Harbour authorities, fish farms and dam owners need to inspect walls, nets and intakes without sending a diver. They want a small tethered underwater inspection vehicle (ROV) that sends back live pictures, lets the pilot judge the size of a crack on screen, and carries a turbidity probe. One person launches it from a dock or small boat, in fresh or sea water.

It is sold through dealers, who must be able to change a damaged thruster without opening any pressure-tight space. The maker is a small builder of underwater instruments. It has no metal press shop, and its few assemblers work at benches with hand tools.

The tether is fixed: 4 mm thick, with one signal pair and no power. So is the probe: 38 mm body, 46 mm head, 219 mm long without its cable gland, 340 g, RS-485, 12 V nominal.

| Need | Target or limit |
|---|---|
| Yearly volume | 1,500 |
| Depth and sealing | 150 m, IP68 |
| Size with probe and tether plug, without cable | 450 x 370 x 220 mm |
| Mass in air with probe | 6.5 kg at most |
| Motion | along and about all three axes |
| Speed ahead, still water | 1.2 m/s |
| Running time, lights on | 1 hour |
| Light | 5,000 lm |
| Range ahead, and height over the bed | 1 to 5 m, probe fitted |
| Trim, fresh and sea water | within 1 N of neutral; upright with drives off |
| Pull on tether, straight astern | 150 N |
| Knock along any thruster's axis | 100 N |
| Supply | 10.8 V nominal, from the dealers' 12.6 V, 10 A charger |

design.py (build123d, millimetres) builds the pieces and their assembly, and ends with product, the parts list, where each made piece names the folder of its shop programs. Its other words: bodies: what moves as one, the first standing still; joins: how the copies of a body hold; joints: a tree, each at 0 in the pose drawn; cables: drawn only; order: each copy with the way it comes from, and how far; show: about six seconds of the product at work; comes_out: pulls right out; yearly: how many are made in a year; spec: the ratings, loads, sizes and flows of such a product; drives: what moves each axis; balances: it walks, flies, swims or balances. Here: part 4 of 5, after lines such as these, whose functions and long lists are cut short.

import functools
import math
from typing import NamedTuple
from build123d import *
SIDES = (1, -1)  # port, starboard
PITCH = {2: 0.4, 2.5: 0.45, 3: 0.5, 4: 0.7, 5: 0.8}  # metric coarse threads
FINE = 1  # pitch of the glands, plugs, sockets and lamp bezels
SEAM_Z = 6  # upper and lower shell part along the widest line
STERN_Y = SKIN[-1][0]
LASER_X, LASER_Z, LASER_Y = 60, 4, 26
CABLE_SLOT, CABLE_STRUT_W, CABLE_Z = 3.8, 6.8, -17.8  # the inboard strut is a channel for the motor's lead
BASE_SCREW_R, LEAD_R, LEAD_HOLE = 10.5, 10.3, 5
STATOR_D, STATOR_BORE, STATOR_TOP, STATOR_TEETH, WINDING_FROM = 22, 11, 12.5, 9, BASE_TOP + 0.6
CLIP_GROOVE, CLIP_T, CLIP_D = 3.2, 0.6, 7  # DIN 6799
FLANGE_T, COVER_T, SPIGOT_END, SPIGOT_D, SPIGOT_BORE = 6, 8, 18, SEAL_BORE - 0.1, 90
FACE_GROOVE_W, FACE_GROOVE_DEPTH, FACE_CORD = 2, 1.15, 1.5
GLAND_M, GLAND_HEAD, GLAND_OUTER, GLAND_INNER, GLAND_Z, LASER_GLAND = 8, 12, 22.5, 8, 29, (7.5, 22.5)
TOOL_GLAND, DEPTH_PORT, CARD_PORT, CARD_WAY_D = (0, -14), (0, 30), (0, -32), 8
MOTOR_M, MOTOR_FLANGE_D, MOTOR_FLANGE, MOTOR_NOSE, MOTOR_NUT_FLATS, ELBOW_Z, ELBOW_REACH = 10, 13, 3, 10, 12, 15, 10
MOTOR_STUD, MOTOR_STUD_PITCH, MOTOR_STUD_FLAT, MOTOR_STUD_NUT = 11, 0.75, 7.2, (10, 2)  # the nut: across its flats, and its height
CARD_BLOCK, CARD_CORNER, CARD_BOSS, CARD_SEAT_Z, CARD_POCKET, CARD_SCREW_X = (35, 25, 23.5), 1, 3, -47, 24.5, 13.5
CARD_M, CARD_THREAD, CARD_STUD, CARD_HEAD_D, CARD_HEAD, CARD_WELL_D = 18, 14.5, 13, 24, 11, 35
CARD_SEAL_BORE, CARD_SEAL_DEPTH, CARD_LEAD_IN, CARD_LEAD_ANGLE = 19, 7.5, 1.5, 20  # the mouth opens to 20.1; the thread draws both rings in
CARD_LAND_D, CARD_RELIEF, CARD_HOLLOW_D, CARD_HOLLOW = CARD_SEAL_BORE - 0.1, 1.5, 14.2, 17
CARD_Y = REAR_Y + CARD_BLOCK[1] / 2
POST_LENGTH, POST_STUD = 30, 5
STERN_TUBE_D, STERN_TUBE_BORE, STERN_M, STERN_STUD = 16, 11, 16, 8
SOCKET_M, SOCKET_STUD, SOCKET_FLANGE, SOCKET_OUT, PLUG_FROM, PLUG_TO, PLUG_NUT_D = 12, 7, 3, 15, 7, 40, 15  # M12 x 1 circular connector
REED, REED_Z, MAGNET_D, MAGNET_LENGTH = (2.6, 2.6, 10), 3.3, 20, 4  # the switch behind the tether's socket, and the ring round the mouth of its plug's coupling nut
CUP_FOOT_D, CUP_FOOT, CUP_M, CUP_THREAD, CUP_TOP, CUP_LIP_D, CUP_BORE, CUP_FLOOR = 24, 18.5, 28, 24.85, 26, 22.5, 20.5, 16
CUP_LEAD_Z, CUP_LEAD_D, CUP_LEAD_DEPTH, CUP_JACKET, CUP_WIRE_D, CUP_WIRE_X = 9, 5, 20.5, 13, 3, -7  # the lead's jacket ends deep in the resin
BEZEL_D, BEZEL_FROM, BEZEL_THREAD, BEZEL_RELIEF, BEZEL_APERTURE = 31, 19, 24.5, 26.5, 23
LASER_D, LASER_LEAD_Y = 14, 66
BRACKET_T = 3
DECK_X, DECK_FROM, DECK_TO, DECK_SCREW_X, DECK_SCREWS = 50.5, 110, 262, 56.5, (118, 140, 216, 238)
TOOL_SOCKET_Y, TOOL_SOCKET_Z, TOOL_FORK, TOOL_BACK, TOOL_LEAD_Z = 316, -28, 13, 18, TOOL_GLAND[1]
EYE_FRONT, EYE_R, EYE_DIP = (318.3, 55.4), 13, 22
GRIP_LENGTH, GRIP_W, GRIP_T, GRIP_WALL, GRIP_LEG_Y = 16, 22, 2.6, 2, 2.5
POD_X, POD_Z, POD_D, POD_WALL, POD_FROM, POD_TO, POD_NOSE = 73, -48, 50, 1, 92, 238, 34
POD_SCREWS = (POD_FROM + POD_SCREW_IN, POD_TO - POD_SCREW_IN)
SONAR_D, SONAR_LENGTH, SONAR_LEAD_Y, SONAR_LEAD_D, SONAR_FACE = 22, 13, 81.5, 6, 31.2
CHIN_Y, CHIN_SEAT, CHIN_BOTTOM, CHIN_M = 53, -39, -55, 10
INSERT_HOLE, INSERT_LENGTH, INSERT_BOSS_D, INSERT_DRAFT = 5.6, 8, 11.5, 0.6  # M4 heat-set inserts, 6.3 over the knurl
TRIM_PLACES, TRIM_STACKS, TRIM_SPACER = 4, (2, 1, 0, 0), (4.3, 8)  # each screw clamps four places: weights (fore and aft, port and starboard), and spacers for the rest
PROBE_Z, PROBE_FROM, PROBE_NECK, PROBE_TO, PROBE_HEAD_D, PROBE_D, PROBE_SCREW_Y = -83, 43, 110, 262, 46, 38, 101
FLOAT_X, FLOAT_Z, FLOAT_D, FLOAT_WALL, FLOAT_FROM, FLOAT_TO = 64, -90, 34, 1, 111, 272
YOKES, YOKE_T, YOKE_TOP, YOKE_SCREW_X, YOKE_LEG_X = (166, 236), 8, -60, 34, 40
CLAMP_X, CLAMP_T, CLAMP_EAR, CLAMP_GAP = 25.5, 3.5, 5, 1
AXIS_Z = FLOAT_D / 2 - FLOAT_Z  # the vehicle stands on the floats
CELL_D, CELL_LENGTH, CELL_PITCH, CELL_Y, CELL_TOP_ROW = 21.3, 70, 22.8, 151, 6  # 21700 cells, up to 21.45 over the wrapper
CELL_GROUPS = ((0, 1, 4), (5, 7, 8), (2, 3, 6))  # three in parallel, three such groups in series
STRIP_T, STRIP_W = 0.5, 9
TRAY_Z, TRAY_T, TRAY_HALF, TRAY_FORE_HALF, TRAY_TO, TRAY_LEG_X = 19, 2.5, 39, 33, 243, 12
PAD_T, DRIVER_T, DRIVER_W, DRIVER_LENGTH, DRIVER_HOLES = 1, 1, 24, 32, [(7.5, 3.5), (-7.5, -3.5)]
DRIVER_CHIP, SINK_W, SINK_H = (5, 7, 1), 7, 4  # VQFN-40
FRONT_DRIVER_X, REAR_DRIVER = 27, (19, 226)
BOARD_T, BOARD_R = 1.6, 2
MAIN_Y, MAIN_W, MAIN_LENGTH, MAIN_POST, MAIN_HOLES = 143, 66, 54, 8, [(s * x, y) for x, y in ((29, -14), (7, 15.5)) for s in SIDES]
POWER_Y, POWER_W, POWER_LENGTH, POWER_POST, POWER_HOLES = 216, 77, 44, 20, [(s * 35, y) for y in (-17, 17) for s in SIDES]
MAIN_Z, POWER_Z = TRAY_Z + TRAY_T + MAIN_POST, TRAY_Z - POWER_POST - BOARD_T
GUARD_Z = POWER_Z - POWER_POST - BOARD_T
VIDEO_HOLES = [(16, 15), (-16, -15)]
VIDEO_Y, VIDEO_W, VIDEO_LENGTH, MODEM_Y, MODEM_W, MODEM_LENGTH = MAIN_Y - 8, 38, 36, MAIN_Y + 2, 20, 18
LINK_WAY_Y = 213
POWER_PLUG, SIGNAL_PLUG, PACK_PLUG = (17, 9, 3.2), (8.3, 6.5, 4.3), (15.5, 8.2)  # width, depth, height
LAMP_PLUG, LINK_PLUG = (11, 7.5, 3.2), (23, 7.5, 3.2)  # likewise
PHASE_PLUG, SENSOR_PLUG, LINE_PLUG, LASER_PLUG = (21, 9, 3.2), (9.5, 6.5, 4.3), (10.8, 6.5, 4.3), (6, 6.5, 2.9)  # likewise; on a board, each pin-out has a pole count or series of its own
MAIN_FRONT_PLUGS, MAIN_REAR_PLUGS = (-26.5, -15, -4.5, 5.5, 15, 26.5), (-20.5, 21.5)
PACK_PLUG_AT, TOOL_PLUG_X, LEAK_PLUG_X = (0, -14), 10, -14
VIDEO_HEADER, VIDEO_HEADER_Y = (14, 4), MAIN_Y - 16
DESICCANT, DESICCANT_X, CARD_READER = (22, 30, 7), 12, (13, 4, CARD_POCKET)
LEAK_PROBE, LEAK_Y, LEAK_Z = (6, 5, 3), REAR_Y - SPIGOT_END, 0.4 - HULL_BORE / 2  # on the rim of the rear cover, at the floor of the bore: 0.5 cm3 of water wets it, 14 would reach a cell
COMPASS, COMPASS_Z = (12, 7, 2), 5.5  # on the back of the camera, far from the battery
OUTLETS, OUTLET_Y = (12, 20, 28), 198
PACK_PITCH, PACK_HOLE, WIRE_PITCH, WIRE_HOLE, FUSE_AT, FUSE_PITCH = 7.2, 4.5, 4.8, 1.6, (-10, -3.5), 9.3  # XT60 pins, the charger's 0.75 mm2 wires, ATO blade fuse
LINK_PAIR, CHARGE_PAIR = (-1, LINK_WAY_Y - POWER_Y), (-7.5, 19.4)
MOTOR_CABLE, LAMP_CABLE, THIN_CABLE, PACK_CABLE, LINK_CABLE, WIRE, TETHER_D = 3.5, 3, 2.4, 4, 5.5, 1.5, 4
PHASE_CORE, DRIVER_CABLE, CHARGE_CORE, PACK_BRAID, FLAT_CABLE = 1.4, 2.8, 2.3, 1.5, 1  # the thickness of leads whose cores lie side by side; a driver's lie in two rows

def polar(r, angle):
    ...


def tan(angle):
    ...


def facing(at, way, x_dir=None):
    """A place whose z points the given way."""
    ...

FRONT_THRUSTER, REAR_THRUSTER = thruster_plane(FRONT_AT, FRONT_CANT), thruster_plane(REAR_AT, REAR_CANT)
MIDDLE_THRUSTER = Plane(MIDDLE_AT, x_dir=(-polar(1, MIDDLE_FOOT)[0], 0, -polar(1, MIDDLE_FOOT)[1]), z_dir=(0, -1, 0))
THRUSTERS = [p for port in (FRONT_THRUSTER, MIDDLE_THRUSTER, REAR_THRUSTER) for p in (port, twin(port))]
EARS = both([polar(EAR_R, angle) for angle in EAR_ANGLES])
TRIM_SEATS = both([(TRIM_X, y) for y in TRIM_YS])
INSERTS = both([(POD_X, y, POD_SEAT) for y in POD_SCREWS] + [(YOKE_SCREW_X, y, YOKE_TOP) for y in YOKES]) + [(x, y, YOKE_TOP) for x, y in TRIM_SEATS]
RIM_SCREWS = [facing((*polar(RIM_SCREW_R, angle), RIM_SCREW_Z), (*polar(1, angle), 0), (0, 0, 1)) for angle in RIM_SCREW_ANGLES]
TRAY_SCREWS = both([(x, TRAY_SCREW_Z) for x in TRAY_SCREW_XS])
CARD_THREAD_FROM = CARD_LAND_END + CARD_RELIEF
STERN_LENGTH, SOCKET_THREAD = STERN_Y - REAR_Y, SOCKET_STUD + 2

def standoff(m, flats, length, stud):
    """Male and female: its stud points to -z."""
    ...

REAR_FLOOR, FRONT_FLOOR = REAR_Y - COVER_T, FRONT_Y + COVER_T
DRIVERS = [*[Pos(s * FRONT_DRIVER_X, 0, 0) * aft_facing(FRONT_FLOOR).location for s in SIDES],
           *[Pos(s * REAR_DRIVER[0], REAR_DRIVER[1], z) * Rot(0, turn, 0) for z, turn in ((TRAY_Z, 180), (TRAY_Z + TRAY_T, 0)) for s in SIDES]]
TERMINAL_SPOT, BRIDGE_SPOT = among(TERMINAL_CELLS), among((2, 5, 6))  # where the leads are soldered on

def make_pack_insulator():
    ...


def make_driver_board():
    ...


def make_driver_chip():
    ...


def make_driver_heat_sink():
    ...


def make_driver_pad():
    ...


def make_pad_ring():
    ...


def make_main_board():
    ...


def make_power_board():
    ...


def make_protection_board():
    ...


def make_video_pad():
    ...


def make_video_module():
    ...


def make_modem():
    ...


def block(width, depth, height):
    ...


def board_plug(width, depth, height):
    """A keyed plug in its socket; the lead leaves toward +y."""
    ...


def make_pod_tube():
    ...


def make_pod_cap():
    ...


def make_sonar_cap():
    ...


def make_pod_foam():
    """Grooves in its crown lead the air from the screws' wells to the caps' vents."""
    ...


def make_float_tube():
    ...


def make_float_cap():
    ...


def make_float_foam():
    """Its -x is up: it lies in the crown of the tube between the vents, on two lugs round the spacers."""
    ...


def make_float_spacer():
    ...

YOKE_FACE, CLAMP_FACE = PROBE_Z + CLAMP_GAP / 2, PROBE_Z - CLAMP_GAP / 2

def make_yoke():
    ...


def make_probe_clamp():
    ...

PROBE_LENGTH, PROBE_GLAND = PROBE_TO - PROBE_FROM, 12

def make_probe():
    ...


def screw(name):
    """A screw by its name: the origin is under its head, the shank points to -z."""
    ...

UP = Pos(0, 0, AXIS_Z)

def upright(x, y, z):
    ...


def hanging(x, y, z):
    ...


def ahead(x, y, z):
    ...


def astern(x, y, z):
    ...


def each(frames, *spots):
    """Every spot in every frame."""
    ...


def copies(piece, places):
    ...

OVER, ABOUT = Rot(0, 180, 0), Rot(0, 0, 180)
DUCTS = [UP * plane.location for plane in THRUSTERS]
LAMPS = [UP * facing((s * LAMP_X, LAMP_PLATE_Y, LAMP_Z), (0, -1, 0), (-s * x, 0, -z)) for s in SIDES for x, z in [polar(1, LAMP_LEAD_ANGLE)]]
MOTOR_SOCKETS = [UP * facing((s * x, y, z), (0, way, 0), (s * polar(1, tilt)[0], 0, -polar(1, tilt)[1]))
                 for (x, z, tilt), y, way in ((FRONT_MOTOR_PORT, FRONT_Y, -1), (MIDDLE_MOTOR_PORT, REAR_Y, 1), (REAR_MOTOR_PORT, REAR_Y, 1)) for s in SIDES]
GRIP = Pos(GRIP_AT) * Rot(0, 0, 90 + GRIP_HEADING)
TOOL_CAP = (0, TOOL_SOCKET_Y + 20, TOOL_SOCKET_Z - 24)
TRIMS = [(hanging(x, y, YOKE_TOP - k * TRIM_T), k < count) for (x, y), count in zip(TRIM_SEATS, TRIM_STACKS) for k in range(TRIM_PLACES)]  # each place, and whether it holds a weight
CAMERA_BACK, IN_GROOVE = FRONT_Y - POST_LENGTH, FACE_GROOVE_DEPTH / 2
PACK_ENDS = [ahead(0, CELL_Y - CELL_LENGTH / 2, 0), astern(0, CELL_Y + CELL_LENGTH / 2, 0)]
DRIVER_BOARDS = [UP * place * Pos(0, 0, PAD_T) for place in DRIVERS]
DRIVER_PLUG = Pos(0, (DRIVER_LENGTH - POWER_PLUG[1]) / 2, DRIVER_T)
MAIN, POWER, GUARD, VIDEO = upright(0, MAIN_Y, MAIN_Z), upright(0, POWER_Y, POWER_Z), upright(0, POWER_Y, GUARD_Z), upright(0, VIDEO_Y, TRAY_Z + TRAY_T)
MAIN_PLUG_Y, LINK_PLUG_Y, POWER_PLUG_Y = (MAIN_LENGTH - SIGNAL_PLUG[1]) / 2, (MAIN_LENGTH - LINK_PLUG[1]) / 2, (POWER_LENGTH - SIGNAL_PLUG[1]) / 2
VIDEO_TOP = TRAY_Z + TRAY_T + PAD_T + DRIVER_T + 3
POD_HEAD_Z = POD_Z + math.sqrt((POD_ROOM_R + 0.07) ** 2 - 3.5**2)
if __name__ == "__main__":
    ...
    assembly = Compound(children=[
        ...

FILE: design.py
        *copies(make_pack_insulator(), each(PACK_ENDS, Pos(0, 0, STRIP_T))),  # Pack insulator
        *copies(make_driver_pad(), [UP * place for place in DRIVERS]),  # Driver pad
        *copies(make_pad_ring(), [*[UP * place * Pos(at) for place in DRIVERS for at in DRIVER_HOLES], *[VIDEO * Pos(at) for at in VIDEO_HOLES]]),  # Pad ring
        *copies(make_driver_board(), DRIVER_BOARDS),  # Driver board
        *copies(make_driver_chip(), each(DRIVER_BOARDS, Pos(0, 0, DRIVER_T))),  # Driver chip
        *copies(make_driver_heat_sink(), each(DRIVER_BOARDS, Pos(0, 0, DRIVER_T + DRIVER_CHIP[2]))),  # Driver heat sink
        *copies(board_plug(*POWER_PLUG), [*each(DRIVER_BOARDS, ABOUT * DRIVER_PLUG), POWER * Pos(TOOL_PLUG_X, (POWER_LENGTH - POWER_PLUG[1]) / 2) * OVER]),  # Power plug
        *copies(board_plug(*PHASE_PLUG), each(DRIVER_BOARDS, DRIVER_PLUG)),  # Phase plug
        *copies(screw("ISO4762 M2x4"), each(DRIVER_BOARDS, *[Pos(x, y, DRIVER_T) for x, y in DRIVER_HOLES])),  # Driver screw
        VIDEO * make_video_pad(),  # Video pad-1
        VIDEO * Pos(0, 0, PAD_T) * make_video_module(),  # Video module-1
        *copies(screw("ISO4762 M2x4"), [VIDEO * Pos(x, y, PAD_T + DRIVER_T) for x, y in VIDEO_HOLES]),  # Video screw
        upright(0, VIDEO_HEADER_Y, VIDEO_TOP) * block(*VIDEO_HEADER, MAIN_Z - VIDEO_TOP),  # Video header-1
        MAIN * make_main_board(),  # Main board-1
        *copies(standoff(2.5, 4.5, MAIN_POST, 3), [MAIN * Pos(x, y, -MAIN_POST) for x, y in MAIN_HOLES]),  # Main post
        *copies(screw("ISO4762 M2.5x6"), [MAIN * Pos(x, y, BOARD_T) for x, y in MAIN_HOLES]),  # Main screw
        upright(0, MODEM_Y, MAIN_Z + BOARD_T) * make_modem(),  # Modem-1
        *copies(board_plug(*SIGNAL_PLUG), [*[MAIN * Pos(x, -MAIN_PLUG_Y, BOARD_T) * ABOUT for x in MAIN_FRONT_PLUGS[1::3]], POWER * Pos(LEAK_PLUG_X, POWER_PLUG_Y) * OVER]),  # Signal plug
        *copies(board_plug(*SENSOR_PLUG), [MAIN * Pos(MAIN_FRONT_PLUGS[2], -MAIN_PLUG_Y, BOARD_T) * ABOUT, MAIN * Pos(MAIN_REAR_PLUGS[0], MAIN_PLUG_Y, BOARD_T)]),  # Sensor plug
        MAIN * Pos(MAIN_FRONT_PLUGS[3], -MAIN_PLUG_Y, BOARD_T) * ABOUT * board_plug(*LASER_PLUG),  # Laser plug-1
        MAIN * Pos(MAIN_REAR_PLUGS[1], MAIN_PLUG_Y, BOARD_T) * board_plug(*LINE_PLUG),  # Line plug-1
        *copies(board_plug(*LAMP_PLUG), [MAIN * Pos(x, -LINK_PLUG_Y, BOARD_T) * ABOUT for x in MAIN_FRONT_PLUGS[::5]]),  # Lamp plug
        MAIN * Pos(0, LINK_PLUG_Y, BOARD_T) * board_plug(*LINK_PLUG),  # Link plug-1
        POWER * make_power_board(),  # Power board-1
        *copies(standoff(2.5, 4.5, POWER_POST, 5), [hanging(x, POWER_Y + y, z) for z in (TRAY_Z, POWER_Z) for x, y in POWER_HOLES]),  # Power post
        GUARD * Pos(*PACK_PLUG_AT, BOARD_T) * block(*PACK_PLUG, POWER_POST),  # Pack plug-1
        GUARD * make_protection_board(),  # Protection board-1
        *copies(screw("ISO4762 M2.5x6"), [GUARD * Pos(x, y) * OVER for x, y in POWER_HOLES]),  # Protection screw
        GUARD * Pos(DESICCANT_X, 0) * OVER * block(*DESICCANT),  # Desiccant-1
        hanging(0, CARD_Y, CARD_SEAT_Z + CARD_POCKET) * block(*CARD_READER),  # Card reader-1
        upright(0, LEAK_Y - LEAK_PROBE[1] / 2, LEAK_Z) * block(*LEAK_PROBE),  # Leak probe-1

        *copies(make_pod_tube(), [astern(s * POD_X, POD_FROM, POD_Z) for s in SIDES]),  # Pod tube
        *copies(make_pod_foam(), [upright(s * POD_X, POD_FROM, POD_Z) for s in SIDES]),  # Pod foam
        *copies(make_pod_cap(), [*[astern(s * POD_X, POD_TO, POD_Z) for s in SIDES], ahead(POD_X, POD_FROM, POD_Z)]),  # Pod cap
        ahead(-POD_X, POD_FROM, POD_Z) * make_sonar_cap(),  # Sonar cap-1
        *copies(screw("ISO4762 M4x10"), [hanging(s * POD_X, y, POD_HEAD_Z) for s in SIDES for y in POD_SCREWS]),  # Pod screw

        *copies(make_yoke(), [ahead(0, y + YOKE_T / 2, 0) for y in YOKES]),  # Yoke
        *copies(screw("ISO4762 M4x30"), [hanging(s * YOKE_SCREW_X, y, YOKE_FACE) for y in YOKES for s in SIDES]),  # Yoke screw
        astern(0, PROBE_FROM, PROBE_Z) * make_probe(),  # Turbidity probe-1
        *copies(screw("ISO7380 M3x6"), [UP * facing((s * PROBE_HEAD_D / 2, PROBE_SCREW_Y, PROBE_Z), (s, 0, 0)) for s in SIDES]),  # Probe screw
        *copies(make_probe_clamp(), [ahead(0, y + YOKE_T / 2, 0) for y in YOKES]),  # Probe clamp
        *copies(screw("ISO4762 M3x12"), [hanging(s * CLAMP_X, y, CLAMP_FACE - CLAMP_EAR) for y in YOKES for s in SIDES]),  # Clamp screw
        *copies(make_float_tube(), [astern(s * FLOAT_X, FLOAT_FROM, FLOAT_Z) for s in SIDES]),  # Float tube
        *copies(make_float_foam(), [upright(s * FLOAT_X, FLOAT_FROM, FLOAT_Z) * Rot(0, 90, 0) for s in SIDES]),  # Float foam
        *copies(make_float_spacer(), [UP * facing((s * FLOAT_X, y, FLOAT_Z), (s, 0, 0)) for s in SIDES for y in YOKES]),  # Float spacer
        *copies(make_float_cap(), [end(s * FLOAT_X, y, FLOAT_Z) for s in SIDES for end, y in ((ahead, FLOAT_FROM), (astern, FLOAT_TO))]),  # Float cap
        *copies(screw("ISO7380 M4x40"), [UP * facing((s * (FLOAT_X + FLOAT_D / 2), y, FLOAT_Z), (s, 0, 0)) for s in SIDES for y in YOKES]),  # Float screw
    ])


def cable(d, finish, points):
    return {"d": d, "finish": finish, "through": [["hull", [round(v, 2) for v in at + Vector(0, 0, AXIS_Z)], [round(v, 3) for v in way.normalized()]] for at, way in points]}


def laid(d, corners, finish="black rubber"):
    """A lead that runs straight from corner to corner, and round each with a radius of 3.1 diameters."""
    corners = [Vector(c) for c in corners]
    points = [(corners[0], corners[1] - corners[0])]
    for a, b, c in zip(corners, corners[1:], corners[2:]):
        come, go = (b - a).normalized(), (c - b).normalized()
        back = 3.1 * d * tan(come.get_angle(go) / 2)
        points += [(b - come * back, come), (b + go * back, go)]
    points.append((corners[-1], corners[-1] - corners[-2]))
    return cable(d, finish, points[:1] + [p for before, p in zip(points, points[1:]) if (p[0] - before[0]).length > 1.2 or p is points[-1]])


def looped(d, finish, points):
    """A slack lead through the points; each is a place, or a place and the way that the lead runs there."""
    places = [Vector(p[0] if len(p) == 2 else p) for p in points]
    ways = [Vector(p[1]) if len(p) == 2 else (places[k + 1] - places[k]).normalized() + (places[k] - places[k - 1]).normalized() for k, p in enumerate(points)]
    return cable(d, finish, zip(places, ways))


def through_grip(side, way):
    """The tether in the clamp's port (1) or starboard (-1) groove, running aft (1) or forward (-1)."""
    return [((GRIP * Pos(s * way * GRIP_LENGTH / 2, -side * GRIP_LEG_Y)).position, GRIP.x_axis.direction * way) for s in (-1, 1)]


def round_stem(*angles):
    """The tether on its eye, so many degrees to port of the front."""
    eye = Pos(0, *EYE_FRONT) * Rot(-EYE_DIP, 0, 0) * Pos(0, EYE_R)
    return [(spot.position, -spot.x_axis.direction) for angle in angles for spot in [eye * Rot(0, 0, angle) * Pos(0, -EYE_R)]]


def either_side(d, corners, finish="black rubber"):
    return [laid(d, [(s * x, y, z) for x, y, z in corners], finish) for s in SIDES]


def from_motor(thruster, reach):
    """Out of the stator, through the motor's base and along the inboard strut."""
    return [tuple(thruster.from_local_coords(p)) for p in ((LEAD_R - 0.7, 0, WINDING_FROM), (LEAD_R - 0.7, 0, CABLE_Z), (reach, 0, CABLE_Z))]


def at_socket(n, *points):
    """Points in the frame of thruster n's socket."""
    return [tuple((MOTOR_SOCKETS[n - 1] * Pos(p)).position - Vector(0, 0, AXIS_Z)) for p in points]


def into_elbow(n, run):
    return at_socket(n, (ELBOW_REACH + run, 0, ELBOW_Z), (ELBOW_REACH, 0, ELBOW_Z))


PLUG_LIFT = PAD_T + DRIVER_T + POWER_PLUG[2] / 2
UPPER_LEAD_Z, LOWER_LEAD_Z, FORE_LEAD_Y = TRAY_Z + TRAY_T + PLUG_LIFT, TRAY_Z - PLUG_LIFT, FRONT_FLOOR + PLUG_LIFT
MAIN_LEAD_Z, POWER_LEAD_Z, POWER_TOP, GUARD_TOP = MAIN_Z + BOARD_T + SIGNAL_PLUG[2] / 2, POWER_Z - SIGNAL_PLUG[2] / 2, POWER_Z + BOARD_T, GUARD_Z + BOARD_T
MAIN_FORE, MAIN_AFT, POWER_AFT, RISER_Y = MAIN_Y - MAIN_LENGTH / 2, MAIN_Y + MAIN_LENGTH / 2, POWER_Y + POWER_LENGTH / 2, FRONT_FLOOR + 10
AFT_X, AFT_FROM, AFT_TO = REAR_DRIVER[0], REAR_DRIVER[1] - DRIVER_LENGTH / 2, REAR_DRIVER[1] + DRIVER_LENGTH / 2
INTO_MAIN = lambda x: [(x, RISER_Y, MAIN_LEAD_Z), (x, MAIN_FORE, MAIN_LEAD_Z)]
LAMP_EXIT = [tuple((LAMPS[0] * Pos(r, 0, CUP_LEAD_Z)).position - Vector(0, 0, AXIS_Z)) for r in (CUP_FOOT_D / 2 - CUP_JACKET, 56)]
LASER_EXIT = [(LASER_X - x, LASER_LEAD_Y, LASER_Z + z) for x, z in (polar(LASER_D / 2, 32), polar(36, 32))]

STRIP_FORE, STRIP_AFT = CELL_Y - CELL_LENGTH / 2 - STRIP_T, CELL_Y + CELL_LENGTH / 2 + STRIP_T
FLOOR = TETHER_D / 2 - AXIS_Z

# Rails: 10.8 V (9 to 12.6 V) from nine cells, 3 in series by 3, through the protection board and the pack plug to the power board: 40 A fuse, then the main switch.
#   10.8 V, 8 A peak each, fused at 10 A each: six driver boards, by 2 + 2 cores of 0.5 mm2 (1.4 over the insulation) and the I2C pair for throttle and speed. Each drives its motor by two 0.34 mm2 cores
#     a phase as far as its socket on a cover, and by three 0.5 mm2 cores from there. The controller keeps the sum of all currents under 40 A, and under 30 A in the mean; it takes the field of those
#     that the drivers report off the compass.
#   10.8 V, 6 A, fused at 7 A: the main board, by 3 + 3 cores of 0.2 mm2 (1.1 over the insulation) in the link lead, which also carries the drivers' I2C, leak alarm, the tool's RS-485 and the reed switch's line.
#     Every core has its own crimp at the plug and its own hole in the power board: 4 A peak on a driver's 6.5 A pole, 2 A on the link's 2.5 A pole.
#   10.8 V, 3 A, fused at 4 A: the tool socket and the turbidity probe.
#   12.6 V, 10 A, fused at 15 A: from the charger, whose plug takes the place of the tether's and has the same magnet. The charge pole lies behind the main switch, so without a plug the socket is dead.
#   From the main board: 9 V 2.4 A to each lamp, by two 0.2 mm2 cores; 5 V 2 A to video module, lasers and sonars; 3.3 V 0.6 A to controller, gyroscope, compass, depth sensor and modem.
# A thermistor beside each LED reports by two more cores: the controller dims the lamps from 45 C, and puts them out at 55 C, as on deck, or if a thermistor is open or shorted.
# The motors have no brake or encoder: the drivers read speed from the windings. The modem talks over the tether's pair.
# Sonars and tool share the RS-485 pair, which has a TVS array at each of its three sockets on the main board.
# Plugs: a driver's supply has 6 poles and its motor 8; sonars have 4, compass and depth sensor 5, the tether's pair with the reed switch 6, and the lasers a finer pitch. Spare poles stay empty.
# Stop: the magnet on the tether's plug closes a reed switch in the dry stern tube, which holds the main switch on; pulling the plug cuts all drives, wet or dry.
#   The lock button on shore, or a lost link, sets all throttles to zero.
CABLES = [
    # Motors to their plugs: front, middle, rear
    *either_side(MOTOR_CABLE, [*from_motor(FRONT_THRUSTER, 57), (66, 104, 5), (64, 88, 14.5), *into_elbow(1, 23)]),
    *either_side(MOTOR_CABLE, [*from_motor(MIDDLE_THRUSTER, 54), (78, 262, 2), *into_elbow(3, 6)]),
    *either_side(MOTOR_CABLE, [*from_motor(REAR_THRUSTER, 53), *into_elbow(5, 11)]),
    # Their sockets to the drivers
    *either_side(PHASE_CORE, [*at_socket(1, (0, 0, -MOTOR_STUD), (0, 0, -16)), (FRONT_DRIVER_X - 5, 103.5, 23), (FRONT_DRIVER_X - 3, FORE_LEAD_Y, DRIVER_LENGTH / 2)], "blue plastic"),
    *either_side(PHASE_CORE, [*at_socket(3, (0, 0, -MOTOR_STUD), (0, 0, -18)), (AFT_X + 4, AFT_TO + 6, LOWER_LEAD_Z), (AFT_X + 4, AFT_TO, LOWER_LEAD_Z)], "blue plastic"),
    *either_side(PHASE_CORE, [*at_socket(5, (0, 0, -MOTOR_STUD), (0, 0, -13.5)), (AFT_X, AFT_TO + 3, UPPER_LEAD_Z), (AFT_X, AFT_TO, UPPER_LEAD_Z)], "blue plastic"),
    # Drivers to the power board; the front pair's leads cross over, which gives them slack to open the cover
    *[laid(DRIVER_CABLE, [(s * x, y, z) for x, y, z in ((FRONT_DRIVER_X, FORE_LEAD_Y, -DRIVER_LENGTH / 2), (FRONT_DRIVER_X, FORE_LEAD_Y, -31), (9, 103, 1.5 * s - 39), (-12, 104, 1.5 * s - 39), (-29, 106, -32), (-29, 189.5, -32),
                                                        (-29, 190.5, -19), (-OUTLETS[2], OUTLET_Y, -9), (-OUTLETS[2], OUTLET_Y, POWER_Z))], "red plastic") for s in SIDES],
    *either_side(DRIVER_CABLE, [(AFT_X, AFT_FROM, UPPER_LEAD_Z), (AFT_X, OUTLET_Y - 2, UPPER_LEAD_Z), (OUTLETS[1], OUTLET_Y, POWER_TOP)], "red plastic"),
    *either_side(DRIVER_CABLE, [(AFT_X - 4, AFT_FROM, LOWER_LEAD_Z), (AFT_X - 4, OUTLET_Y - 2, LOWER_LEAD_Z), (OUTLETS[0], OUTLET_Y, POWER_TOP)], "red plastic"),
    # Link from the power board to the main board
    laid(LINK_CABLE, [(0, LINK_WAY_Y, POWER_TOP), (0, LINK_WAY_Y, MAIN_LEAD_Z + 2.5), (0, MAIN_AFT, MAIN_LEAD_Z + 0.8)], "grey plastic"),
    # Battery to the protection board: plus, a braid that runs back along the top of the cells so that its field cancels theirs; minus; two taps with the thermistor.
    #   All are insulated, and their solder joints in the insulators' windows are covered with silicone
    laid(PACK_BRAID, [(TERMINAL_SPOT[0], STRIP_FORE - 0.8, TERMINAL_SPOT[1] - 2), (TERMINAL_SPOT[0], STRIP_FORE - 3, 17), (TERMINAL_SPOT[0], STRIP_AFT + 4, 17), (TERMINAL_SPOT[0], STRIP_AFT + 4, GUARD_TOP + 0.8),
                      (TERMINAL_SPOT[0], 200, GUARD_TOP + 0.8)], "red plastic"),
    laid(PACK_CABLE, [(-TERMINAL_SPOT[0], STRIP_AFT + 2.2, TERMINAL_SPOT[1] + 1), (-TERMINAL_SPOT[0], STRIP_AFT + 3.5, GUARD_TOP + 2), (-TERMINAL_SPOT[0], 204, GUARD_TOP + 2)]),
    laid(WIRE, [(BRIDGE_SPOT[0] - 2, STRIP_FORE - 0.8, BRIDGE_SPOT[1]), (39, STRIP_FORE - 3.5, -16), (39, 186, -16), (31, 195, GUARD_TOP + 0.8), (31, 204, GUARD_TOP + 0.8)], "white plastic"),
    laid(WIRE, [(-BRIDGE_SPOT[0], STRIP_AFT + 0.8, BRIDGE_SPOT[1] + 2), (-BRIDGE_SPOT[0], STRIP_AFT + 2.6, GUARD_TOP + 0.8), (-BRIDGE_SPOT[0], 197, GUARD_TOP + 0.8)], "white plastic"),
    # Lamps, lasers, forward and downward sonar to the main board; the risers, and a loop in the lasers' leads, let the cover lie open before the hull
    *either_side(LAMP_CABLE, [*LAMP_EXIT, (37, 66, -25), (GLAND_OUTER, 66.5, -GLAND_Z), (GLAND_OUTER, RISER_Y, -GLAND_Z), *INTO_MAIN(MAIN_FRONT_PLUGS[5])]),
    *[laid(THIN_CABLE, [*[(s * x, y, z) for x, y, z in (*LASER_EXIT, (LASER_GLAND[0], LASER_LEAD_Y, LASER_GLAND[1]), (LASER_GLAND[0], RISER_Y - 2.5, LASER_GLAND[1]), (3, RISER_Y - 2.5, -14), (25, RISER_Y, -14))],
                        *INTO_MAIN(MAIN_FRONT_PLUGS[3] + 1.3 * s)]) for s in SIDES],
    laid(THIN_CABLE, [(-POD_X, POD_FROM - SONAR_FACE + SONAR_LENGTH, POD_Z), (-POD_X, SONAR_LEAD_Y, POD_Z), (-POD_X, SONAR_LEAD_Y, -12), (-55, SONAR_LEAD_Y, -17), (-42, 79, -25), (-30, 67, -23), (-GLAND_INNER, 66, -GLAND_Z),
                      (-GLAND_INNER, RISER_Y, -GLAND_Z), *INTO_MAIN(MAIN_FRONT_PLUGS[1])]),
    laid(THIN_CABLE, [(0, CHIN_Y, CHIN_SEAT + 7), (0, CHIN_Y, -24), (5, 64, -24), (GLAND_INNER, 72, -GLAND_Z), (GLAND_INNER, RISER_Y, -GLAND_Z), *INTO_MAIN(MAIN_FRONT_PLUGS[4])]),
    # Compass to the main board; camera and memory card to the video module
    laid(WIRE, [(-3, CAMERA_BACK + COMPASS[2], COMPASS_Z - 1.5), (-3, RISER_Y - 5, COMPASS_Z - 1.5), *INTO_MAIN(MAIN_FRONT_PLUGS[2])], "grey plastic"),
    laid(FLAT_CABLE, [(0, CAMERA_BACK, 0), (0, RISER_Y - 5, 0), (0, RISER_Y - 5, VIDEO_TOP - 1.5), (0, VIDEO_Y - VIDEO_LENGTH / 2 + 0.5, VIDEO_TOP - 1.5)], "orange plastic"),
    laid(FLAT_CABLE, [(0, CARD_Y - CARD_READER[1] / 2, CARD_PORT[1]), (0, 246, CARD_PORT[1]), (-15.5, 226, CARD_PORT[1]), (-15.5, 191, CARD_PORT[1]), (-15.5, 191, VIDEO_TOP - 2.5),
                      (-15.5, VIDEO_Y + VIDEO_LENGTH / 2 - 2, VIDEO_TOP - 2.5)], "orange plastic"),
    # Tether socket, reed switch and depth sensor to the main board; tool socket and leak probe to the power board
    *[laid(WIRE, [(x, y, z), (x, 249, z - 1), (x + 6, 249, MAIN_LEAD_Z), (MAIN_REAR_PLUGS[1] + x - 1, 215, MAIN_LEAD_Z), (MAIN_REAR_PLUGS[1] + x - 1, MAIN_AFT, MAIN_LEAD_Z)], "yellow plastic")
      for x, y, z in ((2, STERN_Y - SOCKET_STUD, SEAM_Z), (0, STERN_Y - SOCKET_STUD - REED[2], SEAM_Z + REED_Z))],
    laid(THIN_CABLE, [(0, REAR_FLOOR, DEPTH_PORT[1]), (0, 253, DEPTH_PORT[1]), (MAIN_REAR_PLUGS[0], 215, MAIN_LEAD_Z), (MAIN_REAR_PLUGS[0], MAIN_AFT, MAIN_LEAD_Z)], "grey plastic"),
    laid(LAMP_CABLE, [(0, TOOL_SOCKET_Y - ELBOW_REACH - 2, TOOL_LEAD_Z), (0, 254, TOOL_LEAD_Z), (TOOL_PLUG_X, 243, POWER_LEAD_Z), (TOOL_PLUG_X, POWER_AFT, POWER_LEAD_Z)]),
    laid(WIRE, [(-1.5, 246, LEAK_Z + LEAK_PROBE[2]), (-1.5, 246, LEAK_Z + 7), (LEAK_PLUG_X, 246, -30), (LEAK_PLUG_X, 246, POWER_LEAD_Z), (LEAK_PLUG_X, POWER_AFT, POWER_LEAD_Z)], "blue plastic"),
    # The charger's current, from the tether socket to the power board
    laid(CHARGE_CORE, [(-1.6, STERN_Y - SOCKET_STUD, SEAM_Z), (-1.6, 242, SEAM_Z), (CHARGE_PAIR[0] + WIRE_PITCH / 2, POWER_Y + CHARGE_PAIR[1], POWER_TOP)], "red plastic"),
    # The probe's lead, and the lanyard of the cap that shuts its socket when the probe is off
    laid(TETHER_D, [(0, PROBE_TO + PROBE_GLAND, PROBE_Z), (0, TOOL_SOCKET_Y, PROBE_Z), (0, TOOL_SOCKET_Y, TOOL_SOCKET_Z - PLUG_TO)]),
    laid(FLAT_CABLE, [(0, TOOL_SOCKET_Y + 6.5, TOOL_SOCKET_Z - 4), (2, TOOL_SOCKET_Y + 8.8, TOOL_SOCKET_Z - 7), (5, TOOL_SOCKET_Y + 8, TOOL_SOCKET_Z - 15), (5, TOOL_CAP[1], TOOL_CAP[2] + 2.2), (-2, TOOL_CAP[1], TOOL_CAP[2] + 2.2)]),
    # The tether: a slack bight from the plug to the clamp, a closed eye round the wing's stem, and through the clamp again, so that the pull never reaches the plug.
    #   The eye is just long enough to be worked over the wing, one tip after the other. The tether ends on the floor beside the vehicle
    looped(TETHER_D, "#e3dc28 plastic", [((0, STERN_Y + PLUG_TO, SEAM_Z), (0, 1, 0)), (2, 433, 11), (-2, 447, 32), (-24, 448, 61), (-45, 440, 70), (-55, 426, 54), (-41, 411, 36), *through_grip(1, -1), (2, 357, 39),
                                         *round_stem(*range(120, -91, -30)), (-13.5, 358, 38.5), *through_grip(-1, 1), (-45, 405, 33), (-82, 415, 50), (-103, 415, 54), (-127, 412, 45), (-142, 408, 22), (-155, 392, -70),
                                         (-188, 372, FLOOR), ((-230, 342, FLOOR), (-1, -0.8, 0))]),
]


# ======================================================================== order of assembly
X, Y, Z = Vector(1, 0, 0), Vector(0, 1, 0), Vector(0, 0, 1)


def names(piece, *numbers):
    return [f"{piece}-{n}" for n in numbers]


def some(piece, count, batch=1):
    """The copies of a piece in its first, second... batch of so many."""
    return names(piece, *range(count * (batch - 1) + 1, count * batch + 1))


def put(what, way=None, travel=0):
    step = {"put": [what] if isinstance(what, str) else what}
    return step | {"from": [round(v, 4) for v in way], "travel": travel} if way else step


def built(name, steps, way=None, travel=0):
    """A group that is built aside, then put in."""
    return [{"group": name, "steps": steps}, put(f"@{name}", way, travel)]


def propeller(n):
    return f"{'Right' if n % 2 else 'Left'} propeller-{(n + 1) // 2}"


def plate(n):
    return f"{'Rotor' if n % 2 else 'Left rotor'} plate-{(n + 1) // 2}"


def thruster_steps(n):
    x, z = THRUSTERS[n - 1].x_dir, THRUSTERS[n - 1].z_dir
    bearing = lambda k: [f"Bearing outer ring-{k}", f"Bearing inner ring-{k}"]
    rotor = [put(plate(n)), put(f"Rotor shaft-{n}", -z, 15), put(f"Rotor ring-{n}", -z, 40), put(f"Magnet ring-{n}", -z, 35)]
    motor = [put(f"Motor base-{n}"), put(f"Stator-{n}", z, 30), put(bearing(2 * n - 1), -z, 10), put(bearing(2 * n), z, 10), *built(f"rotor {n}", rotor, z, 40),
             put(f"Shaft shim-{n}", -z, 10), put(f"Shaft clip-{n}", -x, 25)]
    rim = [put(name, (DUCTS[n - 1] * place).z_axis.direction, 8) for name, place in zip(some("Rim screw", 2, n), RIM_SCREWS)]
    return [put(f"Duct-{n}"), *built(f"motor {n}", motor, z, 45), put(some("Motor screw", 3, n), -z, 30), *built(f"tail cone {n}", [put(f"Tail cone-{n}"), put(f"Cone foam-{n}", z, 25)], -z, 20),
            put(f"Cone screw-{n}", -z, 35), put(propeller(n), z, 45), *built(f"spinner {n}", [put(f"Spinner-{n}"), put(f"Spinner foam-{n}", -z, 25)], z, 20), put(f"Spinner screw-{n}", z, 30), *rim]


def mount_thruster(n, way, travel):
    return [*built(f"thruster {n}", thruster_steps(n), way, travel), put(some("Foot screw", 2, n), THRUSTERS[n - 1].x_dir, 12)]


def driver_steps(n):
    way = (Y, -Z, Z)[(n - 1) // 2]
    driver = [put(f"Driver board-{n}"), put([f"Driver chip-{n}", f"Power plug-{n}", f"Phase plug-{n}"], way, 10), put(f"Driver heat sink-{n}", way, 10)]
    return [put(f"Driver pad-{n}", way, 60), put(some("Pad ring", 2, n), way, 60), *built(f"driver {n}", driver, way, 60), put(some("Driver screw", 2, n), way, 15)]


def lamp_steps(n):
    lamp = [put(f"Lamp cup-{n}"), put(f"Lamp potting-{n}") | {"in_place": "poured"}, *[put(f"Lamp {piece}-{n}", -Y, 20) for piece in ("LED", "reflector", "seal", "glass", "bezel")]]
    return [put(f"Lamp plate-{n}"), *built(f"lamp {n}", lamp, -Y, 10), put(some("Lamp screw", 2, n), Y, 15), put(f"Laser-{n}", -Y, 40), put(f"Laser screw-{n}", Y, 15)]


def pod_steps(n):
    nose = [put("Pod cap-3", -Y, 30)] if n == 1 else built("sonar head", [put("Sonar cap-1"), put("Forward sonar-1", -Y, 20)], -Y, 30)
    return [put(f"Pod tube-{n}"), put(f"Pod foam-{n}", Y, 170), put(f"Pod cap-{n}", Y, 50), *nose]


def float_steps(n):
    core = [put(f"Float foam-{n}"), put(some("Float spacer", 2, n), X, 35)]
    return [put(f"Float tube-{n}"), *built(f"float core {n}", core, Y, 200), put(f"Float cap-{2 * n - 1}", -Y, 40), put(f"Float cap-{2 * n}", Y, 40)]


BATTERY_STEPS = [put("Cell holder-1"), put(some("Cell", 9), Y, 20), put("Cell holder-2", Y, 20), *[put(f"Cell ring-{k + 1}", Y if group is CELL_GROUPS[1] else -Y, 15) for group in CELL_GROUPS for k in group],
                 *[step for n, way in ((1, -Y), (2, Y)) for step in (put([f"Terminal strip-{n}", f"Bridge strip-{n}"], way, 15), put(f"Pack insulator-{n}", way, 15))]]
MAIN_PLUGS = [*some("Signal plug", 2), *some("Sensor plug", 2), "Laser plug-1", "Line plug-1", *some("Lamp plug", 2), "Link plug-1"]
MAIN_STEPS = [put("Main board-1"), put([*MAIN_PLUGS, "Modem-1"], Z, 10), put("Video header-1", -Z, 10)]
CARD_PLUG_STEPS = [put("Card plug-1"), put(some("Card plug seal", 2), Z, 20), put("Relief valve-1", -Z, 15)]
REAR_STEPS = [
    put("Rear cover-1"), put(some("Hull seal", 2, 2), -Y, 25), put(["Card seal-1", "Stern seal-1"], Y, 10), put([*names("Motor socket", 3, 4, 5, 6), "Gland-7", "Depth sensor-1"], Y, 20),
    put(names("Motor socket nut", 3, 4, 5, 6), -Y, 20),
    put("Stern tube-1", Y, 25), *built("tether socket", [put("Socket-1"), put("Reed switch-1", -Y, 10)], Y, 25), put(["Stern bush-1", "Leak probe-1"], -Y, 20),
    *built("card housing", [put("Card housing-1"), put("Card reader-1", -Z, 30), *built("card plug", CARD_PLUG_STEPS, -Z, 20)], -Z, 35), put(some("Card screw", 2), Y, 35), put("Card bush-1", -Y, 25),
    *built("tray", [put("Tray-1"), put("Link bush-1", Z, 10)], -Y, 30), put(some("Tray screw", len(TRAY_SCREWS)), -Y, 15), *built("battery", BATTERY_STEPS, -Z, 20), put(some("Holder screw", 2), Z, 15),
    *[step for n in range(3, 7) for step in driver_steps(n)],
    put("Video pad-1", Z, 30), put(some("Pad ring", 2, 7), Z, 30), put("Video module-1", Z, 30), put(some("Video screw", 2), Z, 15), put(some("Main post", 4), Z, 15), *built("main board", MAIN_STEPS, Z, 30), put(some("Main screw", 4), Z, 15),
    put(some("Power post", 4, 1), -Z, 15), *built("power board", [put("Power board-1"), put(["Signal plug-3", "Power plug-7", "Pack plug-1"], -Z, 10)], -Z, 55), put(some("Power post", 4, 2), -Z, 15),
    put("Protection board-1", -Z, 35), put(some("Protection screw", 4), -Z, 15), put("Desiccant-1", -Z, 30)]
FRONT_STEPS = [
    put("Front cover-1"), put(some("Hull seal", 2, 1), Y, 25), put([*some("Gland", 6), *some("Motor socket", 2), *some("Camera post", 2)], -Y, 20), put(some("Motor socket nut", 2), Y, 20), *driver_steps(1), *driver_steps(2),
    put("Chin bracket-1", -Y, 15), put(some("Chin screw", 2), -Y, 15), put("Downward sonar-1", -Z, 15), put("Sonar nut-1", Z, 8),
    *[step for n in (1, 2) for step in (*built(f"lamp plate {n}", lamp_steps(n), -Y, 90), put(some("Lamp plate screw", 2, n), -Y, 15))]]
CAMERA_STEPS = [
    *built("camera", [put("Camera-1"), put("Compass-1", Y, 10)], -Y, 40), put(some("Camera screw", 2), -Y, 15),
    *built("camera tube", [put("Camera tube-1"), put("Window seal-1", -Y, 10), put("Window seal-2", Y, 10)], -Y, 75), put("Window glass-1", -Y, 10), put("Window frame-1", -Y, 15), put(some("Window screw", 4), -Y, 90)]
STERN_STEPS = [put("Stern bracket-1"), *mount_thruster(5, -THRUSTERS[4].x_dir, 30), *mount_thruster(6, -THRUSTERS[5].x_dir, 30)]
UPPER_STEPS = [put("Upper shell-1"), put("Upper bow foam-1", -Z, 50), *built("wing", [put("Wing core-1"), put("Wing-1", Z, 40)], Z, 30), put("Wing anchor-1", -Z, 30), put("Wing screw-1", -Z, 30)]
LOWER_STEPS = [put("Lower shell-1"), put(some("Insert", len(INSERTS)), -Z, 30), put("Tail foam-1", Z, 50)]
TRIM_STEPS = [*[put(piece, -Z, 20) for piece in some("Trim weight", sum(TRIM_STACKS)) + some("Trim spacer", len(TRIMS) - sum(TRIM_STACKS))], put(some("Trim screw", len(TRIM_SEATS)), -Z, 25)]
PROBE_STEPS = [put("Turbidity probe-1"), put("Probe screw-1", X, 10), put("Probe screw-2", -X, 10), put(some("Yoke", 2), Z, 45), put(some("Probe clamp", 2), -Z, 30), put(some("Clamp screw", 4), -Z, 20),
               *[step for n, way in ((1, X), (2, -X)) for step in (*built(f"float {n}", float_steps(n), way, 20), put(some("Float screw", 2, n), way, 50))]]
# Each cover is wired on the bench: a lead passes its gland before its contacts go into their plug. Only the forward sonar's head and the tool socket then hang on their leads,
#   and both go into open slots. The front cover's leads are plugged in at the hull's mouth; the camera's and the compass's are drawn out through the cover and plugged in last.
# Screws in metal have a nylon patch, since liquid locker would craze the shells, and go in with insulating grease; the lamps' bezels are sealed with locker before the shells go on.
ORDER = [
    *built("rear cover", REAR_STEPS), put("Hull tube-1", -Y, 165), put(some("Cover screw", len(EARS), 2), Y, 20), *built("front cover", FRONT_STEPS, -Y, 25), put(some("Cover screw", len(EARS), 1), -Y, 20), *CAMERA_STEPS,
    *[step for n, side in ((1, "Port"), (2, "Starboard")) for step in (
        *built(f"side bracket {n}", [put(f"{side} bracket-1"), put(f"Cable bush-{n}", THRUSTERS[n - 1].x_dir, 10), *mount_thruster(n, -THRUSTERS[n - 1].x_dir, 30)], Z, 100), put(some("Bracket screw", len(DECK_SCREWS), n), Z, 15))],
    put(some("Stern post", 4), Y, 15), put("Stern foam-1", Y, 125), *built("stern bracket", STERN_STEPS, Y, 120), put(some("Stern screw", 4), Y, 15), put("Tool socket-1", Y, 35), put("Socket nut-1", -Z, 20),
    put(some("Motor plug", 2, 1), -Y, 8), put(some("Motor plug", 2, 3), Y, 8),
    put("Upper foam-1", Z, 50), *built("upper shell", UPPER_STEPS, Z, 70), put(some("Anchor screw", 2), -Z, 12), *mount_thruster(3, Z, 70), *mount_thruster(4, Z, 70), put(some("Motor plug", 2, 2), Y, 8),
    put("Lower foam-1", -Z, 70), *built("nose", [put("Nose fairing-1"), put("Lower bow foam-1", Y, 70)], -Y, 90), *built("lower shell", LOWER_STEPS, -Z, 85), put(some("Shell screw", 8), -Z, 90),
    *[step for n in (1, 2) for step in (*built(f"pod {n}", pod_steps(n), -Z, 45), put(some("Pod screw", 2, n), -Z, 65))], *TRIM_STEPS,
    *built("probe", PROBE_STEPS, -Z, 30), put(some("Yoke screw", 4), -Z, 40), *built("tether plug", [put("Plug-1"), put("Plug magnet-1", -Y, 10)], Y, 15), put(["Plug-2", "Tool cap-1"], -Z, 20),
    *built("tether clamp", [put("Tether clamp-2"), put("Tether clamp-1", Z, 15), put("Tether screw-1", Z, 15), put("Tether screw-2", -Z, 15)], Y, 30)]


# ======================================================================== product
def made(name, material, finish, **more):
    return {name: {"folder": name.lower().replace(" ", "_"), "material": material, "finish": finish, **more}}


def unit(name, what, material, finish, grams, *threads, **more):
    return {name: {"bought": what, "material": material, "finish": finish, "grams": grams, **({"threads": list(threads)} if threads else {}), **more}}


def thread(male, d, start, end, pitch=None):
    """Along z, or between two points."""
    point = lambda p: list(p) if isinstance(p, tuple) else [0, 0, p]
    return {"male": male, "d": d, "pitch": pitch or PITCH[d], "from": point(start), "to": point(end)}


def post(name, m, length, stud):
    return unit(name, f"hexagon standoff, male and female, M{m} x {length}", BAR, "aluminium", round(0.007 * m * m * length, 1),
                thread(True, m, 0, -stud), thread(False, m, length, length - min(7, length - 2)))


SCREWS = {
    "TAPPING 1.6x3": ["Rim"], "TAPPING 2.2x9.5": ["Cone", "Holder"], "TAPPING 2.9x9.5": ["Foot", "Tether"], "TAPPING 2.9x16": ["Shell"], "ISO4762 M2x4": ["Driver", "Video"], "ISO4762 M2.5x6": ["Main", "Protection"],
    "ISO4762 M2.5x8": ["Motor", "Spinner"], "ISO4762 M3x6": ["Camera", "Tray", "Chin"], "ISO4762 M3x8": ["Bracket", "Stern", "Lamp plate", "Lamp"], "ISO4762 M3x12": ["Cover", "Clamp"],
    "ISO4762 M3x30": ["Card"], "ISO4762 M3x75": ["Window"], "ISO4762 M4x8": ["Anchor", "Laser"], "ISO4762 M4x10": ["Pod"], "ISO4762 M4x30": ["Yoke"], "ISO4762 M5x12": ["Wing"],
    "ISO7380 M3x6": ["Probe"], "ISO7380 M4x20": ["Trim"], "ISO7380 M4x40": ["Float"]}
SEALS = {"Hull seal": "92x2", "Card plug seal": f"16x{FACE_CORD}", "Card seal": f"{CARD_WAY_D + 2}x{FACE_CORD}", "Stern seal": f"{STERN_M + 2}x{FACE_CORD}", "Lamp seal": f"{CUP_LIP_D}x{FACE_CORD}"}
SHELL, NYLON, BAR, SHEET, PROFILE, STAINLESS = "PC-ABS", "PA6-GF30", "aluminium 6061-T6", "aluminium 5052-H32", "aluminium 6063-T6", "stainless steel 316"
MATT, ANODISED, GLOSS, BRIGHT, FOAM = "#26282c plastic", "black anodised", "black paint", "stainless steel", "#2e3033 plastic"
MOTOR = "frameless brushless outer-rotor motor 2215, epoxy-potted, 480 rpm/V, 12 V, 8 A peak"
SIX = range(1, 7)

product = {
    "name": "Six-thruster inspection ROV with turbidity probe",
    "yearly": 1500,
    "pieces": {
        **{k: v for name in ("Upper shell", "Lower shell", "Nose fairing", "Tail cone", "Spinner", "Pod cap", "Sonar cap") for k, v in made(name, SHELL, MATT).items()},
        **{k: v for name in ("Wing", "Tether clamp", "Duct", "Right propeller", "Left propeller") for k, v in made(name, NYLON, MATT).items()},
        **{k: v for name in ("Upper foam", "Lower foam", "Upper bow foam", "Lower bow foam", "Stern foam", "Tail foam", "Pod foam", "Float foam", "Cone foam", "Spinner foam") for k, v in made(name, "foam", FOAM).items()},
        **{k: v for name in ("Motor base", "Rotor plate", "Left rotor plate", "Hull tube", "Front cover", "Rear cover", "Camera tube", "Window frame", "Wing core", "Yoke", "Probe clamp") for k, v in made(name, BAR, ANODISED).items()},
        **{k: v for name in ("Port bracket", "Starboard bracket", "Stern bracket", "Chin bracket", "Lamp plate", "Wing anchor") for k, v in made(name, SHEET, ANODISED).items()},
        **{k: v for name in ("Pod tube", "Float tube") for k, v in made(name, PROFILE, GLOSS).items()},
        **{k: v for name in ("Terminal strip", "Bridge strip") for k, v in made(name, "copper", "copper").items()},
        **{k: v for name in ("Driver board", "Main board", "Power board") for k, v in made(name, "FR4", "green").items()},
        **made("Float cap", SHELL, "black plastic"),
        **made("Tray", SHEET, "aluminium"),
        **made("Float spacer", PROFILE, "aluminium"),
        **made("Card housing", BAR, ANODISED, threads=[thread(False, CARD_M, CARD_SEAL_DEPTH, CARD_THREAD, FINE)]),
        **made("Card plug", BAR, ANODISED, threads=[thread(True, CARD_M, -CARD_THREAD_FROM, -CARD_STUD, FINE), thread(False, GLAND_M, CARD_HEAD, CARD_HOLLOW - CARD_STUD, FINE)]),
        **made("Trim weight", STAINLESS, GLOSS),
        **made("Cell holder", "PC-ABS V0", "black plastic"),
        **made("Pack insulator", "PC V0", "black plastic"),
        **made("Rotor ring", "stainless steel 430", GLOSS),
        **made("Rotor shaft", STAINLESS, BRIGHT),
        **made("Stern tube", BAR, ANODISED, threads=[thread(True, STERN_M, -2, -STERN_STUD, FINE), thread(False, SOCKET_M, STERN_LENGTH, STERN_LENGTH - SOCKET_THREAD, FINE)]),
        **made("Lamp cup", BAR, ANODISED, threads=[thread(True, CUP_M, CUP_THREAD, CUP_FOOT, FINE)]),
        **made("Lamp bezel", BAR, "aluminium", threads=[thread(False, CUP_M, BEZEL_FROM, BEZEL_THREAD + 0.5, FINE)]),
        **{f"{name} screw": {"bought": size if "TAPPING" in size else f"{size} with locking patch", "material": STAINLESS, "finish": BRIGHT} for size, uses in SCREWS.items() for name in uses},
        **{name: {"bought": f"ORING {size}", "material": "rubber NBR"} for name, size in SEALS.items()},
        **{f"Bearing {ring} ring": {"bought": "full ceramic ball bearing 4 x 9 x 4", "material": "zirconia ceramic", "finish": "white plastic", "grams": 0.5} for ring in ("inner", "outer")},
        "Shaft clip": {"bought": f"DIN6799 {CLIP_GROOVE}", "material": STAINLESS},
        **unit("Shaft shim", "inner-ring shim 4 x 5.5 x 0.3", STAINLESS, BRIGHT, 0.03),
        **unit("Insert", "heat-set insert M4 x 8, 6.3 over the knurl, for a 5.6 hole", STAINLESS, BRIGHT, 1, thread(False, 4, 0, -INSERT_LENGTH)),
        **unit("Stator", MOTOR, "electrical steel M270-35A", "#1f3a2a plastic", 33),
        **unit("Magnet ring", MOTOR, "neodymium magnet", "nickel", 9),
        **post("Stern post", 3, POST_LENGTH, POST_STUD), **post("Camera post", 3, POST_LENGTH, POST_STUD), **post("Main post", 2.5, MAIN_POST, 3), **post("Power post", 2.5, POWER_POST, 5),
        **unit("Gland", "compression cable gland M8 x 1 with O-ring, 30 bar", BAR, ANODISED, 3.5, thread(True, GLAND_M, 0, -COVER_T, FINE)),
        **unit("Depth sensor", "pressure and temperature sensor M8 x 1 with O-ring, 30 bar, I2C, 3.3 V", STAINLESS, BRIGHT, 8, thread(True, GLAND_M, 0, -COVER_T, FINE)),
        **unit("Relief valve", "pressure relief valve M8 x 1 with O-ring, opens at 0.5 bar from inside, holds 30 bar, takes the vacuum test pump", BAR, ANODISED, 3, thread(True, GLAND_M, 0, -6, FINE)),
        **unit("Motor socket", "subsea bulkhead socket for a D-hole, with flatted M8 x 0.75 stud and O-ring, keyed, 3 poles of 10 A, 30 bar", BAR, ANODISED, 3.5,
               thread(True, GLAND_M, 0, -MOTOR_STUD, MOTOR_STUD_PITCH), thread(True, MOTOR_M, MOTOR_FLANGE, MOTOR_NOSE, FINE)),
        **unit("Motor socket nut", "panel nut M8 x 0.75, 10 across flats", "brass C360", "nickel", 0.7, thread(False, GLAND_M, 0, MOTOR_STUD_NUT[1], MOTOR_STUD_PITCH)),
        **unit("Motor plug", "subsea elbow plug with M10 x 1 hexagon coupling nut, 12 across flats, potted onto its lead, keyed, 3 poles of 10 A, 30 bar", "PA6", "black plastic", 3,
               thread(False, MOTOR_M, MOTOR_FLANGE + 1, MOTOR_NOSE, FINE)),
        **unit("Socket", "subsea bulkhead socket M12 x 1 with O-ring, 2 poles of 12 A and 4 of 1 A, 30 bar", STAINLESS, BRIGHT, 13, thread(True, SOCKET_M, 0, -SOCKET_STUD, FINE), thread(True, SOCKET_M, SOCKET_FLANGE, SOCKET_OUT, FINE)),
        **unit("Plug", "subsea cable plug M12 x 1, overmoulded, 2 poles of 12 A and 4 of 1 A, 30 bar", STAINLESS, "black plastic", 12, thread(False, SOCKET_M, PLUG_FROM, SOCKET_OUT, FINE)),
        **unit("Tool socket", "subsea panel socket M12 x 1, overmoulded onto its lead, water-blocked, 2 poles of 12 A and 4 of 1 A, 30 bar", STAINLESS, "black plastic", 14, thread(True, SOCKET_M, -BRACKET_T, SOCKET_OUT, FINE)),
        **unit("Tool cap", "sealing cap M12 x 1 with O-ring and lanyard, 30 bar", "acetal (POM)", "black plastic", 1.5),
        **unit("Reed switch", "reed switch, moulded, normally open, 10 to 15 AT, 0.5 A", "PA6", "black plastic", 0.2),
        **unit("Plug magnet", "ring magnet 20 x 15 x 4, N42, axial, epoxy-coated", "neodymium magnet", "black plastic", 4.1),
        **unit("Socket nut", "panel nut M12 x 1", STAINLESS, BRIGHT, 2, thread(False, SOCKET_M, 0, 3, FINE)),
        **unit("Sonar nut", "panel nut M10 x 1", STAINLESS, BRIGHT, 2, thread(False, CHIN_M, 0, 3, FINE)),
        **unit("Cable bush", "split cable bush for a 6 mm hole", "TPE", "black rubber", 0.1),
        **{k: v for name in ("Stern bush", "Link bush") for k, v in unit(name, "push-in cable bush for an 11 mm hole", "TPE", "black rubber", 0.2).items()},
        **unit("Card bush", "push-in cable bush for an 8 mm hole, 11 long", "TPE", "black rubber", 0.3),
        **unit("Lamp potting", "epoxy potting resin", "resin", "black plastic", 0.4),
        **unit("Trim spacer", "spacer 4.3 x 8 x 3", "acetal (POM)", "black plastic", 0.15),
        **unit("Pad ring", "spacer ring 2.2 x 4 x 1", "brass C360", "brass", 0.07),
        **unit("Window glass", "toughened glass window 52 x 31 x 6, coated", "glass", "clear", 23),
        **unit("Window seal", "O-ring 42 x 1.5", "rubber NBR", "black rubber", 0.3),
        **unit("Camera", "camera module, 1/2.3 inch, 12 MP, 166 degree lens, 3.3 V 0.8 W", "PC", "black plastic", 22),
        **unit("Compass", "three-axis compass module LIS3MDL, I2C, 3.3 V", "FR4", "blue", 0.4),
        **unit("Lamp LED", "white LED on a 20 mm aluminium star with 10k NTC thermistor, 9 V 2.4 A, 3000 lm", BAR, "#f2d83a plastic", 2),
        **unit("Lamp reflector", "LED reflector 20 mm, 120 degrees", BAR, "chrome", 1),
        **unit("Lamp glass", "toughened glass disc 26.5 x 3", "glass", "clear", 4),
        **unit("Laser", "sealed laser module 650 nm, 1 mW, 5 V, 30 bar", BAR, ANODISED, 22, thread(False, 4, 0, 8)),
        **unit("Downward sonar", "ranging sonar 0.5 to 6 m, potted, M10 x 1 stud, 5 V 0.3 W", STAINLESS, BRIGHT, 26, thread(True, CHIN_M, 0, 7, FINE)),
        **unit("Forward sonar", "ranging sonar 0.5 to 6 m, potted, 5 V 0.3 W", "PC", "#3a3c42 plastic", 12),
        **unit("Turbidity probe", "turbidity probe 0 to 4000 NTU, RS-485, 12 V 0.5 W, 150 m", "acetal (POM)", MATT, 340,
               *[thread(False, 3, (s * PROBE_HEAD_D / 2, 0, PROBE_SCREW_Y - PROBE_FROM), (s * (PROBE_HEAD_D / 2 - 8), 0, PROBE_SCREW_Y - PROBE_FROM)) for s in SIDES]),
        **unit("Cell", "lithium-ion cell 21700, 3.6 V 4.8 Ah, 15 A", "steel DC01", "#3f7fbf plastic", 69),
        **unit("Cell ring", "self-adhesive insulating ring for 21700 cells, fish paper, 20.5 x 11.5 x 0.3", "card", "#4f7a63 plastic", 0.08),
        **unit("Protection board", "3S lithium-ion protection board with balancer and thermistor, 50 A", "FR4", "blue", 22),
        **unit("Pack plug", "XT60 board-to-board plug and socket, 60 A", "PA6", "yellow plastic", 7),

        **unit("Driver chip", "MCF8316A sensorless three-phase motor driver, 35 V, 8 A peak", "PA6", "black plastic", 0.1),
        **unit("Driver heat sink", "finned heat sink 7 x 7 x 4, bonded with thermal adhesive", PROFILE, "aluminium", 0.4),
        **unit("Driver pad", "thermal pad 24 x 32 x 1.25, 3 W/mK", "silicone", "#8fa3c8 plastic", 2),
        **unit("Video pad", "thermal pad 38 x 36 x 1.25, 3 W/mK", "silicone", "#8fa3c8 plastic", 3.5),
        **unit("Power plug", "latching wire-to-board plug and socket, 2 mm pitch, 6 poles, 6.5 A a pole, crimps for 0.13 to 0.5 mm2", "PA6", "black plastic", 0.6),
        **unit("Phase plug", "latching wire-to-board plug and socket, 2 mm pitch, 8 poles, 6.5 A a pole, crimps for 0.13 to 0.5 mm2", "PA6", "black plastic", 0.75),
        **unit("Signal plug", "latching wire-to-board plug and socket, 1.25 mm pitch, 4 poles, 1 A a pole", "PA6", "white plastic", 0.3),
        **unit("Sensor plug", "latching wire-to-board plug and socket, 1.25 mm pitch, 5 poles, 1 A a pole", "PA6", "white plastic", 0.35),
        **unit("Line plug", "latching wire-to-board plug and socket, 1.25 mm pitch, 6 poles, 1 A a pole", "PA6", "white plastic", 0.4),
        **unit("Laser plug", "friction-lock wire-to-board plug and socket, 1 mm pitch, 4 poles, 1 A a pole, crimps for 0.03 to 0.08 mm2", "PA6", "white plastic", 0.15),
        **unit("Link plug", "latching wire-to-board plug and socket, 1.5 mm pitch, 12 poles, 2.5 A a pole, crimps for 0.03 to 0.2 mm2", "PA6", "black plastic", 0.7),
        **unit("Lamp plug", "latching wire-to-board plug and socket, 1.5 mm pitch, 4 poles, 3 A a pole, crimps for 0.03 to 0.2 mm2", "PA6", "black plastic", 0.4),
        **unit("Video module", "4K video encoder module, 5 V 2.5 W", "FR4", "aluminium", 14),
        **unit("Video header", "board-to-board header, 1.27 mm pitch, 2 x 10 poles", "PA6", "black plastic", 0.4),
        **unit("Modem", "power-line modem module, 3.3 V 0.6 W", "FR4", "blue", 4),
        **unit("Card reader", "microSD extension socket with flat lead", "PA6", "black plastic", 2),
        **unit("Leak probe", "leak probe with sponge tip", "PA6", "blue plastic", 0.3),
        **unit("Desiccant", "silica gel sachet 3 g", "paper", "white plastic", 3),
    },
    "bodies": {
        "hull": [],
        "card plug": ["Card plug-1", *some("Card plug seal", 2), "Relief valve-1"],
        **{f"rotor {n}": [*[f"{piece}-{n}" for piece in ("Rotor shaft", "Shaft shim", "Shaft clip", "Rotor ring", "Magnet ring", "Spinner", "Spinner foam", "Spinner screw")], plate(n), propeller(n), *some("Bearing inner ring", 2, n)] for n in SIX},
    },
